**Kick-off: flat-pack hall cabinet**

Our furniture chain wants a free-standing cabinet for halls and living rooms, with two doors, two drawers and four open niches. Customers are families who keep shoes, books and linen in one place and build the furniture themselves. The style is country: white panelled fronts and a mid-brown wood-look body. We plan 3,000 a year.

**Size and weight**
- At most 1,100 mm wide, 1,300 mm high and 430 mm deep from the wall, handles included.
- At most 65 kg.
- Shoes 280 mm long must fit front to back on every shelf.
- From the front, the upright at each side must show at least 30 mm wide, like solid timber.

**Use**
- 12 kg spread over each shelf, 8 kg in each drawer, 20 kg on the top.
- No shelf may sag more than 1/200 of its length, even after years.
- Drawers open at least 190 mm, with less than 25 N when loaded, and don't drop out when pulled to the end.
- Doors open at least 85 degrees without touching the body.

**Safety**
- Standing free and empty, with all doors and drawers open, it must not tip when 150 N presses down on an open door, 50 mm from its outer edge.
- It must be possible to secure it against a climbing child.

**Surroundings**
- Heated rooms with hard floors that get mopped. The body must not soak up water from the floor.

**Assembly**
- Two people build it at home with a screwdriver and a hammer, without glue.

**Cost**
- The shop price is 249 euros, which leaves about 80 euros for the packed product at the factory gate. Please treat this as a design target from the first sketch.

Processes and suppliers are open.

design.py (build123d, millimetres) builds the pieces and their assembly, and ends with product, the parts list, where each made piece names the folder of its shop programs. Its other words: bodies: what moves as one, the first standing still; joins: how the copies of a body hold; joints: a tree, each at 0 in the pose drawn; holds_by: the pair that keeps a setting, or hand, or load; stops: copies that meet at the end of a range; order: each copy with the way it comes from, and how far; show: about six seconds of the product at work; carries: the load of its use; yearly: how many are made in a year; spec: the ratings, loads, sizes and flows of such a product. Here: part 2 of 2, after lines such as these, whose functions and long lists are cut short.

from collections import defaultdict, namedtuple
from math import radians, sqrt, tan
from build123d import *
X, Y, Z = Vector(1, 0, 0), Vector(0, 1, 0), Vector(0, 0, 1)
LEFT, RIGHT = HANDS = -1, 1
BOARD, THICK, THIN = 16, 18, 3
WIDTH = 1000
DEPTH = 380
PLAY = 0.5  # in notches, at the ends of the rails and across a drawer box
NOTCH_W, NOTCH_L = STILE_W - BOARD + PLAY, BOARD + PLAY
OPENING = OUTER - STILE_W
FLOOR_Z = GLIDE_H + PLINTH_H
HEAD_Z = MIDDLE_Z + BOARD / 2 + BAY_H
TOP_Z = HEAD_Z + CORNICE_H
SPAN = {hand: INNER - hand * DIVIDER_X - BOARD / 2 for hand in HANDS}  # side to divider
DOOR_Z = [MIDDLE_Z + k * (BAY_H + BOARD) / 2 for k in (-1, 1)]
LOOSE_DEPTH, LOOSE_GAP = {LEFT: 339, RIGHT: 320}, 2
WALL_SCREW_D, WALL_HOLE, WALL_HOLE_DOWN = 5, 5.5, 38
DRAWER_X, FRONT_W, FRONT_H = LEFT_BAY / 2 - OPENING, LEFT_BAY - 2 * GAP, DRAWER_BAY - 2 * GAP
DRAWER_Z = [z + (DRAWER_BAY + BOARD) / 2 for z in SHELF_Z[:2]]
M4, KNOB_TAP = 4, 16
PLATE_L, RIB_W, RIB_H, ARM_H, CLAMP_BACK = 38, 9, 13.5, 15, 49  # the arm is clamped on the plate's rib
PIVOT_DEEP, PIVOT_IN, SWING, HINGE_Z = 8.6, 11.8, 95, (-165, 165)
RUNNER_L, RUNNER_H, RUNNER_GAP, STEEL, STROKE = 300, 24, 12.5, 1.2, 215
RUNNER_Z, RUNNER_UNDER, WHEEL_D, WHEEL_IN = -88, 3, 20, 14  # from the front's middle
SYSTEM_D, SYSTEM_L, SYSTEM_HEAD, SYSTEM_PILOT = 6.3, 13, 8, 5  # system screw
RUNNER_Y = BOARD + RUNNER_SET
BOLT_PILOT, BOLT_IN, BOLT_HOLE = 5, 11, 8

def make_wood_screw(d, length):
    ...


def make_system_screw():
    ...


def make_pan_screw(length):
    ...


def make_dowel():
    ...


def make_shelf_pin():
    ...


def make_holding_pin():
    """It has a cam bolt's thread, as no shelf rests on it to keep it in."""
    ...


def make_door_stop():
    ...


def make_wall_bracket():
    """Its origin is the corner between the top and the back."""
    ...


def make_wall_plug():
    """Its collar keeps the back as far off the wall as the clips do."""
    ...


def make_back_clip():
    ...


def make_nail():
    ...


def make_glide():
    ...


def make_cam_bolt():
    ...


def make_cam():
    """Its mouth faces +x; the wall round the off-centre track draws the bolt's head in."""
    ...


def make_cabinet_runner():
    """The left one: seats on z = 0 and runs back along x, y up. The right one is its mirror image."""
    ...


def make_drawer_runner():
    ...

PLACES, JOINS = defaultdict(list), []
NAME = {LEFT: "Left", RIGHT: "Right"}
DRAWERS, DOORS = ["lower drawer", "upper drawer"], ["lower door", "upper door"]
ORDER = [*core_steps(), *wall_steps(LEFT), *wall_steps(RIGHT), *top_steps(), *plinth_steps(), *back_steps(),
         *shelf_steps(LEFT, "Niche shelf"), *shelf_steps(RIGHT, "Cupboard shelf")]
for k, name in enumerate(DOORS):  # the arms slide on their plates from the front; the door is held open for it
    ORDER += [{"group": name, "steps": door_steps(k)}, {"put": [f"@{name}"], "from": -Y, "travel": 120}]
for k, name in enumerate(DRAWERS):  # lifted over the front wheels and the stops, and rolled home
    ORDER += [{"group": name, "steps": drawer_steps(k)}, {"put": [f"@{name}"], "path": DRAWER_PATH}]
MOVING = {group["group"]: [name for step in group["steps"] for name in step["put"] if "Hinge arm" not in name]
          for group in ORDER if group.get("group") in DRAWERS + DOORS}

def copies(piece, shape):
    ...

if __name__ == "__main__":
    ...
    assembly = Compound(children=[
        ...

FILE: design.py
        *copies("Right cabinet runner", mirror(make_cabinet_runner(), Plane.YZ)),  # Right cabinet runner
        *copies("Left drawer runner", make_drawer_runner()),  # Left drawer runner
        *copies("Right drawer runner", mirror(make_drawer_runner(), Plane.YZ)),  # Right drawer runner
        *copies("Cam", make_cam()),  # Cam
        *copies("Cam bolt", make_cam_bolt()),  # Cam bolt
        *copies("Dowel", make_dowel()),  # Dowel

        *copies("Shelf pin", make_shelf_pin()),  # Shelf pin
        *copies("Holding pin", make_holding_pin()),  # Holding pin
        *copies("Door stop", make_door_stop()),  # Door stop
        *copies("Glide", make_glide()),  # Glide
        *copies("Wall bracket", make_wall_bracket()),  # Wall bracket
        *copies("Wall plug", make_wall_plug()),  # Wall plug
        *copies("Back clip", make_back_clip()),  # Back clip
        *copies("Nail", make_nail()),  # Nail
        *copies("System screw", make_system_screw()),  # System screw
        *copies("Fitting screw", make_wood_screw(3.5, 13)),  # Fitting screw
        *copies("Plate screw", make_wood_screw(3.5, 16)),  # Plate screw
        *copies("Cornice screw", make_wood_screw(4, 25)),  # Cornice screw
        *copies("Board screw", make_wood_screw(4, 30)),  # Board screw
        *copies("Long screw", make_wood_screw(4, 40)),  # Long screw
        *copies("Wall screw", make_wood_screw(WALL_SCREW_D, 50)),  # Wall screw
        *copies("Clamp screw", make_pan_screw(10)),  # Clamp screw
        *copies("Knob screw", make_pan_screw(25)),  # Knob screw
    ])


def boards(finish, *names):
    return {name: {"folder": name.lower().replace(" ", "_"), "material": "MDF", "finish": finish} for name in names}


def bought(name, material, finish, grams, **more):
    return {"bought": name, "material": material, "finish": finish, "grams": grams, **more}


def tapped(at, depth):
    return [{"male": False, "d": M4, "pitch": 0.7, "from": at, "to": at + Z * depth}]


HINGE = "concealed cup hinge 35 mm, inset, self-closing, 95 deg, slide-on"
BAND_L = {"Divider": HEAD_Z - PLAY - FLOOR_Z, **{f"{NAME[hand]} fixed shelf": SPAN[hand] - NOTCH_W for hand in HANDS},
          "Niche shelf": SPAN[LEFT] - 2 * LOOSE_GAP, "Cupboard shelf": SPAN[RIGHT] - 2 * LOOSE_GAP}
product = {
    "name": "Two-tone cabinet with two doors, two drawers and open niches",
    "yearly": 3000,
    "pieces": {
        **boards("teak", "Divider", "Left side", "Right side", "Left stile", "Right stile", "Bottom", "Top",
                 "Front cornice", "Left cornice", "Right cornice", "Front plinth", "Left plinth", "Right plinth",
                 "Front rail", "Rear rail", "Left fixed shelf", "Right fixed shelf", "Niche shelf", "Cupboard shelf",
                 "Centre foot", "Hinge packer", "Runner spacer"),
        **boards("walnut", "Left back", "Right back"),
        **boards("#fafaf6 paint", "Door", "Drawer front"),
        **boards("maple", "Left drawer side", "Right drawer side", "Drawer back", "Drawer bottom"),
        **{f"{board} band": bought(f"ABS edge band 16 x 1, off the reel, {length:g} long", "ABS", "teak", round(length / 60))
           for board, length in BAND_L.items()},
        "Knob": bought("furniture knob 28 x 24, M4, zinc, antique finish", "zinc", "#838071 paint", 25,
                       threads=tapped(Vector(), KNOB_TAP)),
        "Hinge plate": bought("cross mounting plate for a slide-on hinge, M4", "mild steel", "nickel-plated steel", 18,
                              threads=tapped(X * CLAMP_BACK, RIB_H)),
        "Hinge arm": bought(HINGE, "mild steel", "nickel-plated steel", 30),
        "Hinge cup": bought(HINGE, "mild steel", "nickel-plated steel", 19),
        **{f"{name} {half} runner": bought(f"roller drawer runner 300, {name.lower()}, opens 215, 25 kg a pair, double stop",
                                           "mild steel S235", "white coated", grams)
           for name in NAME.values() for half, grams in (("cabinet", 141), ("drawer", 132))},
        "Cam": bought("cabinet cam fitting 15 x 12, board 16, for bolt 24 or 34, zinc", "zinc", "zinc", 7.4),
        "Cam bolt": bought("cam connector bolt 34, wood thread, 5 mm hole, for 15 mm cam", "zinc steel", "zinc steel", 8.7,
                           threads=[{"male": True, "d": 6.2, "pitch": -2.2, "from": [0, 0, 0], "to": -Z * BOLT_IN}]),
        "Dowel": bought("wood dowel 8 x 30, beech, fluted", "beech", "beech", 1),
        "Shelf pin": bought("shelf support pin 5 x 16, steel, 15 kg", "mild steel", "nickel", 2.7),
        "Holding pin": bought("screw-in shelf pin 5, steel, wood thread, 5 mm hole", "mild steel", "nickel", 3.8,
                              threads=[{"male": True, "d": 6.2, "pitch": -2.2, "from": [0, 0, 0], "to": -Z * BOLT_IN}]),
        "Door stop": bought("screw-on door stop 40 x 14 x 10", "PA6", "brown plastic", 6),
        "Glide": bought("screw-on furniture glide 14 x 5", "HDPE", "brown plastic", 1),
        "Wall bracket": bought("anti-tip angle bracket 50 x 50 x 40 x 2.5", "mild steel S235", "zinc steel", 72),
        # the cabinet stands by itself; bracket, screw and plug keep a child from pulling it over
        "Wall plug": bought("nylon wall plug 8 x 40 with collar, for a 5 mm screw", "PA6", "grey plastic", 1.5),
        "Back clip": bought("back panel clamping disc 18 x 2, countersunk", "zinc steel", "zinc steel", 3.5),
        "System screw": bought("system screw 6.3 x 13, countersunk, for a 5 mm hole", "zinc steel", "zinc steel", 3, threads=[
            {"male": True, "d": SYSTEM_D, "pitch": -1.8, "from": -Z * STEEL, "to": -Z * SYSTEM_L}]),
        "Nail": bought("nail 1.6 x 25, flat head 3.8, steel", "mild steel wire", "bright steel", 0.4),
        "Fitting screw": {"bought": "WOOD 3.5x13"},
        "Plate screw": {"bought": "WOOD 3.5x16"},
        "Cornice screw": {"bought": "WOOD 4x25"},
        "Board screw": {"bought": "WOOD 4x30"},
        "Long screw": {"bought": "WOOD 4x40"},
        "Wall screw": {"bought": "WOOD 5x50"},
        "Clamp screw": {"bought": "ISO7045 M4x10"},
        "Knob screw": {"bought": "ISO7045 M4x25"},
    },
    "bodies": {"carcass": ["Divider-1"], **MOVING},
    "joins": JOINS,
    "joints": [
        *[{"name": name, "type": "slide", "on": "carcass", "moves": name, "at": [DRAWER_X, RUNNER_Y, z + RUNNER_Z],
           "axis": -Y, "range": [0, STROKE]} for name, z in zip(DRAWERS, DRAWER_Z)],
        *[{"name": name, "type": "hinge", "on": "carcass", "moves": name, "at": [OPENING - PIVOT_IN, BOARD - PIVOT_DEEP, z],
           "axis": Z, "range": [0, SWING], "holds_by": [f"Hinge cup-{2 * k}", f"Hinge arm-{2 * k}"]}
          for k, (name, z) in enumerate(zip(DOORS, DOOR_Z), 1)],
    ],
    "stops": [
        *[{"joint": name, "at": end, "between": [f"Left drawer runner-{k}", f"Left cabinet runner-{k}"]}
          for k, name in enumerate(DRAWERS, 1) for end in (0, STROKE)],
        *[{"joint": name, "at": 0, "between": [f"Door-{k}", f"Door stop-{k}"]} for k, name in enumerate(DOORS, 1)],
    ],
    "order": ORDER,
    "carries": [{"on": ["Top-1"], "newtons": 250}, {"on": ["Cupboard shelf-2"], "newtons": 150},
                {"on": ["Niche shelf-2"], "newtons": 150}, {"on": ["Drawer bottom-2"], "newtons": 100}],
    "spec": {"size": [WIDTH, DEPTH, TOP_Z + BOARD]},  # without the knobs and the fixing in the wall
    "show": [
        {"move": {"upper door": SWING, "upper drawer": STROKE}, "seconds": 1.5},
        {"move": {"lower door": SWING, "lower drawer": STROKE}, "seconds": 1.5},
        {"move": {"upper door": 0, "upper drawer": 0}, "seconds": 1.5},
        {"move": {"lower door": 0, "lower drawer": 0}, "seconds": 1.5},
    ],
}
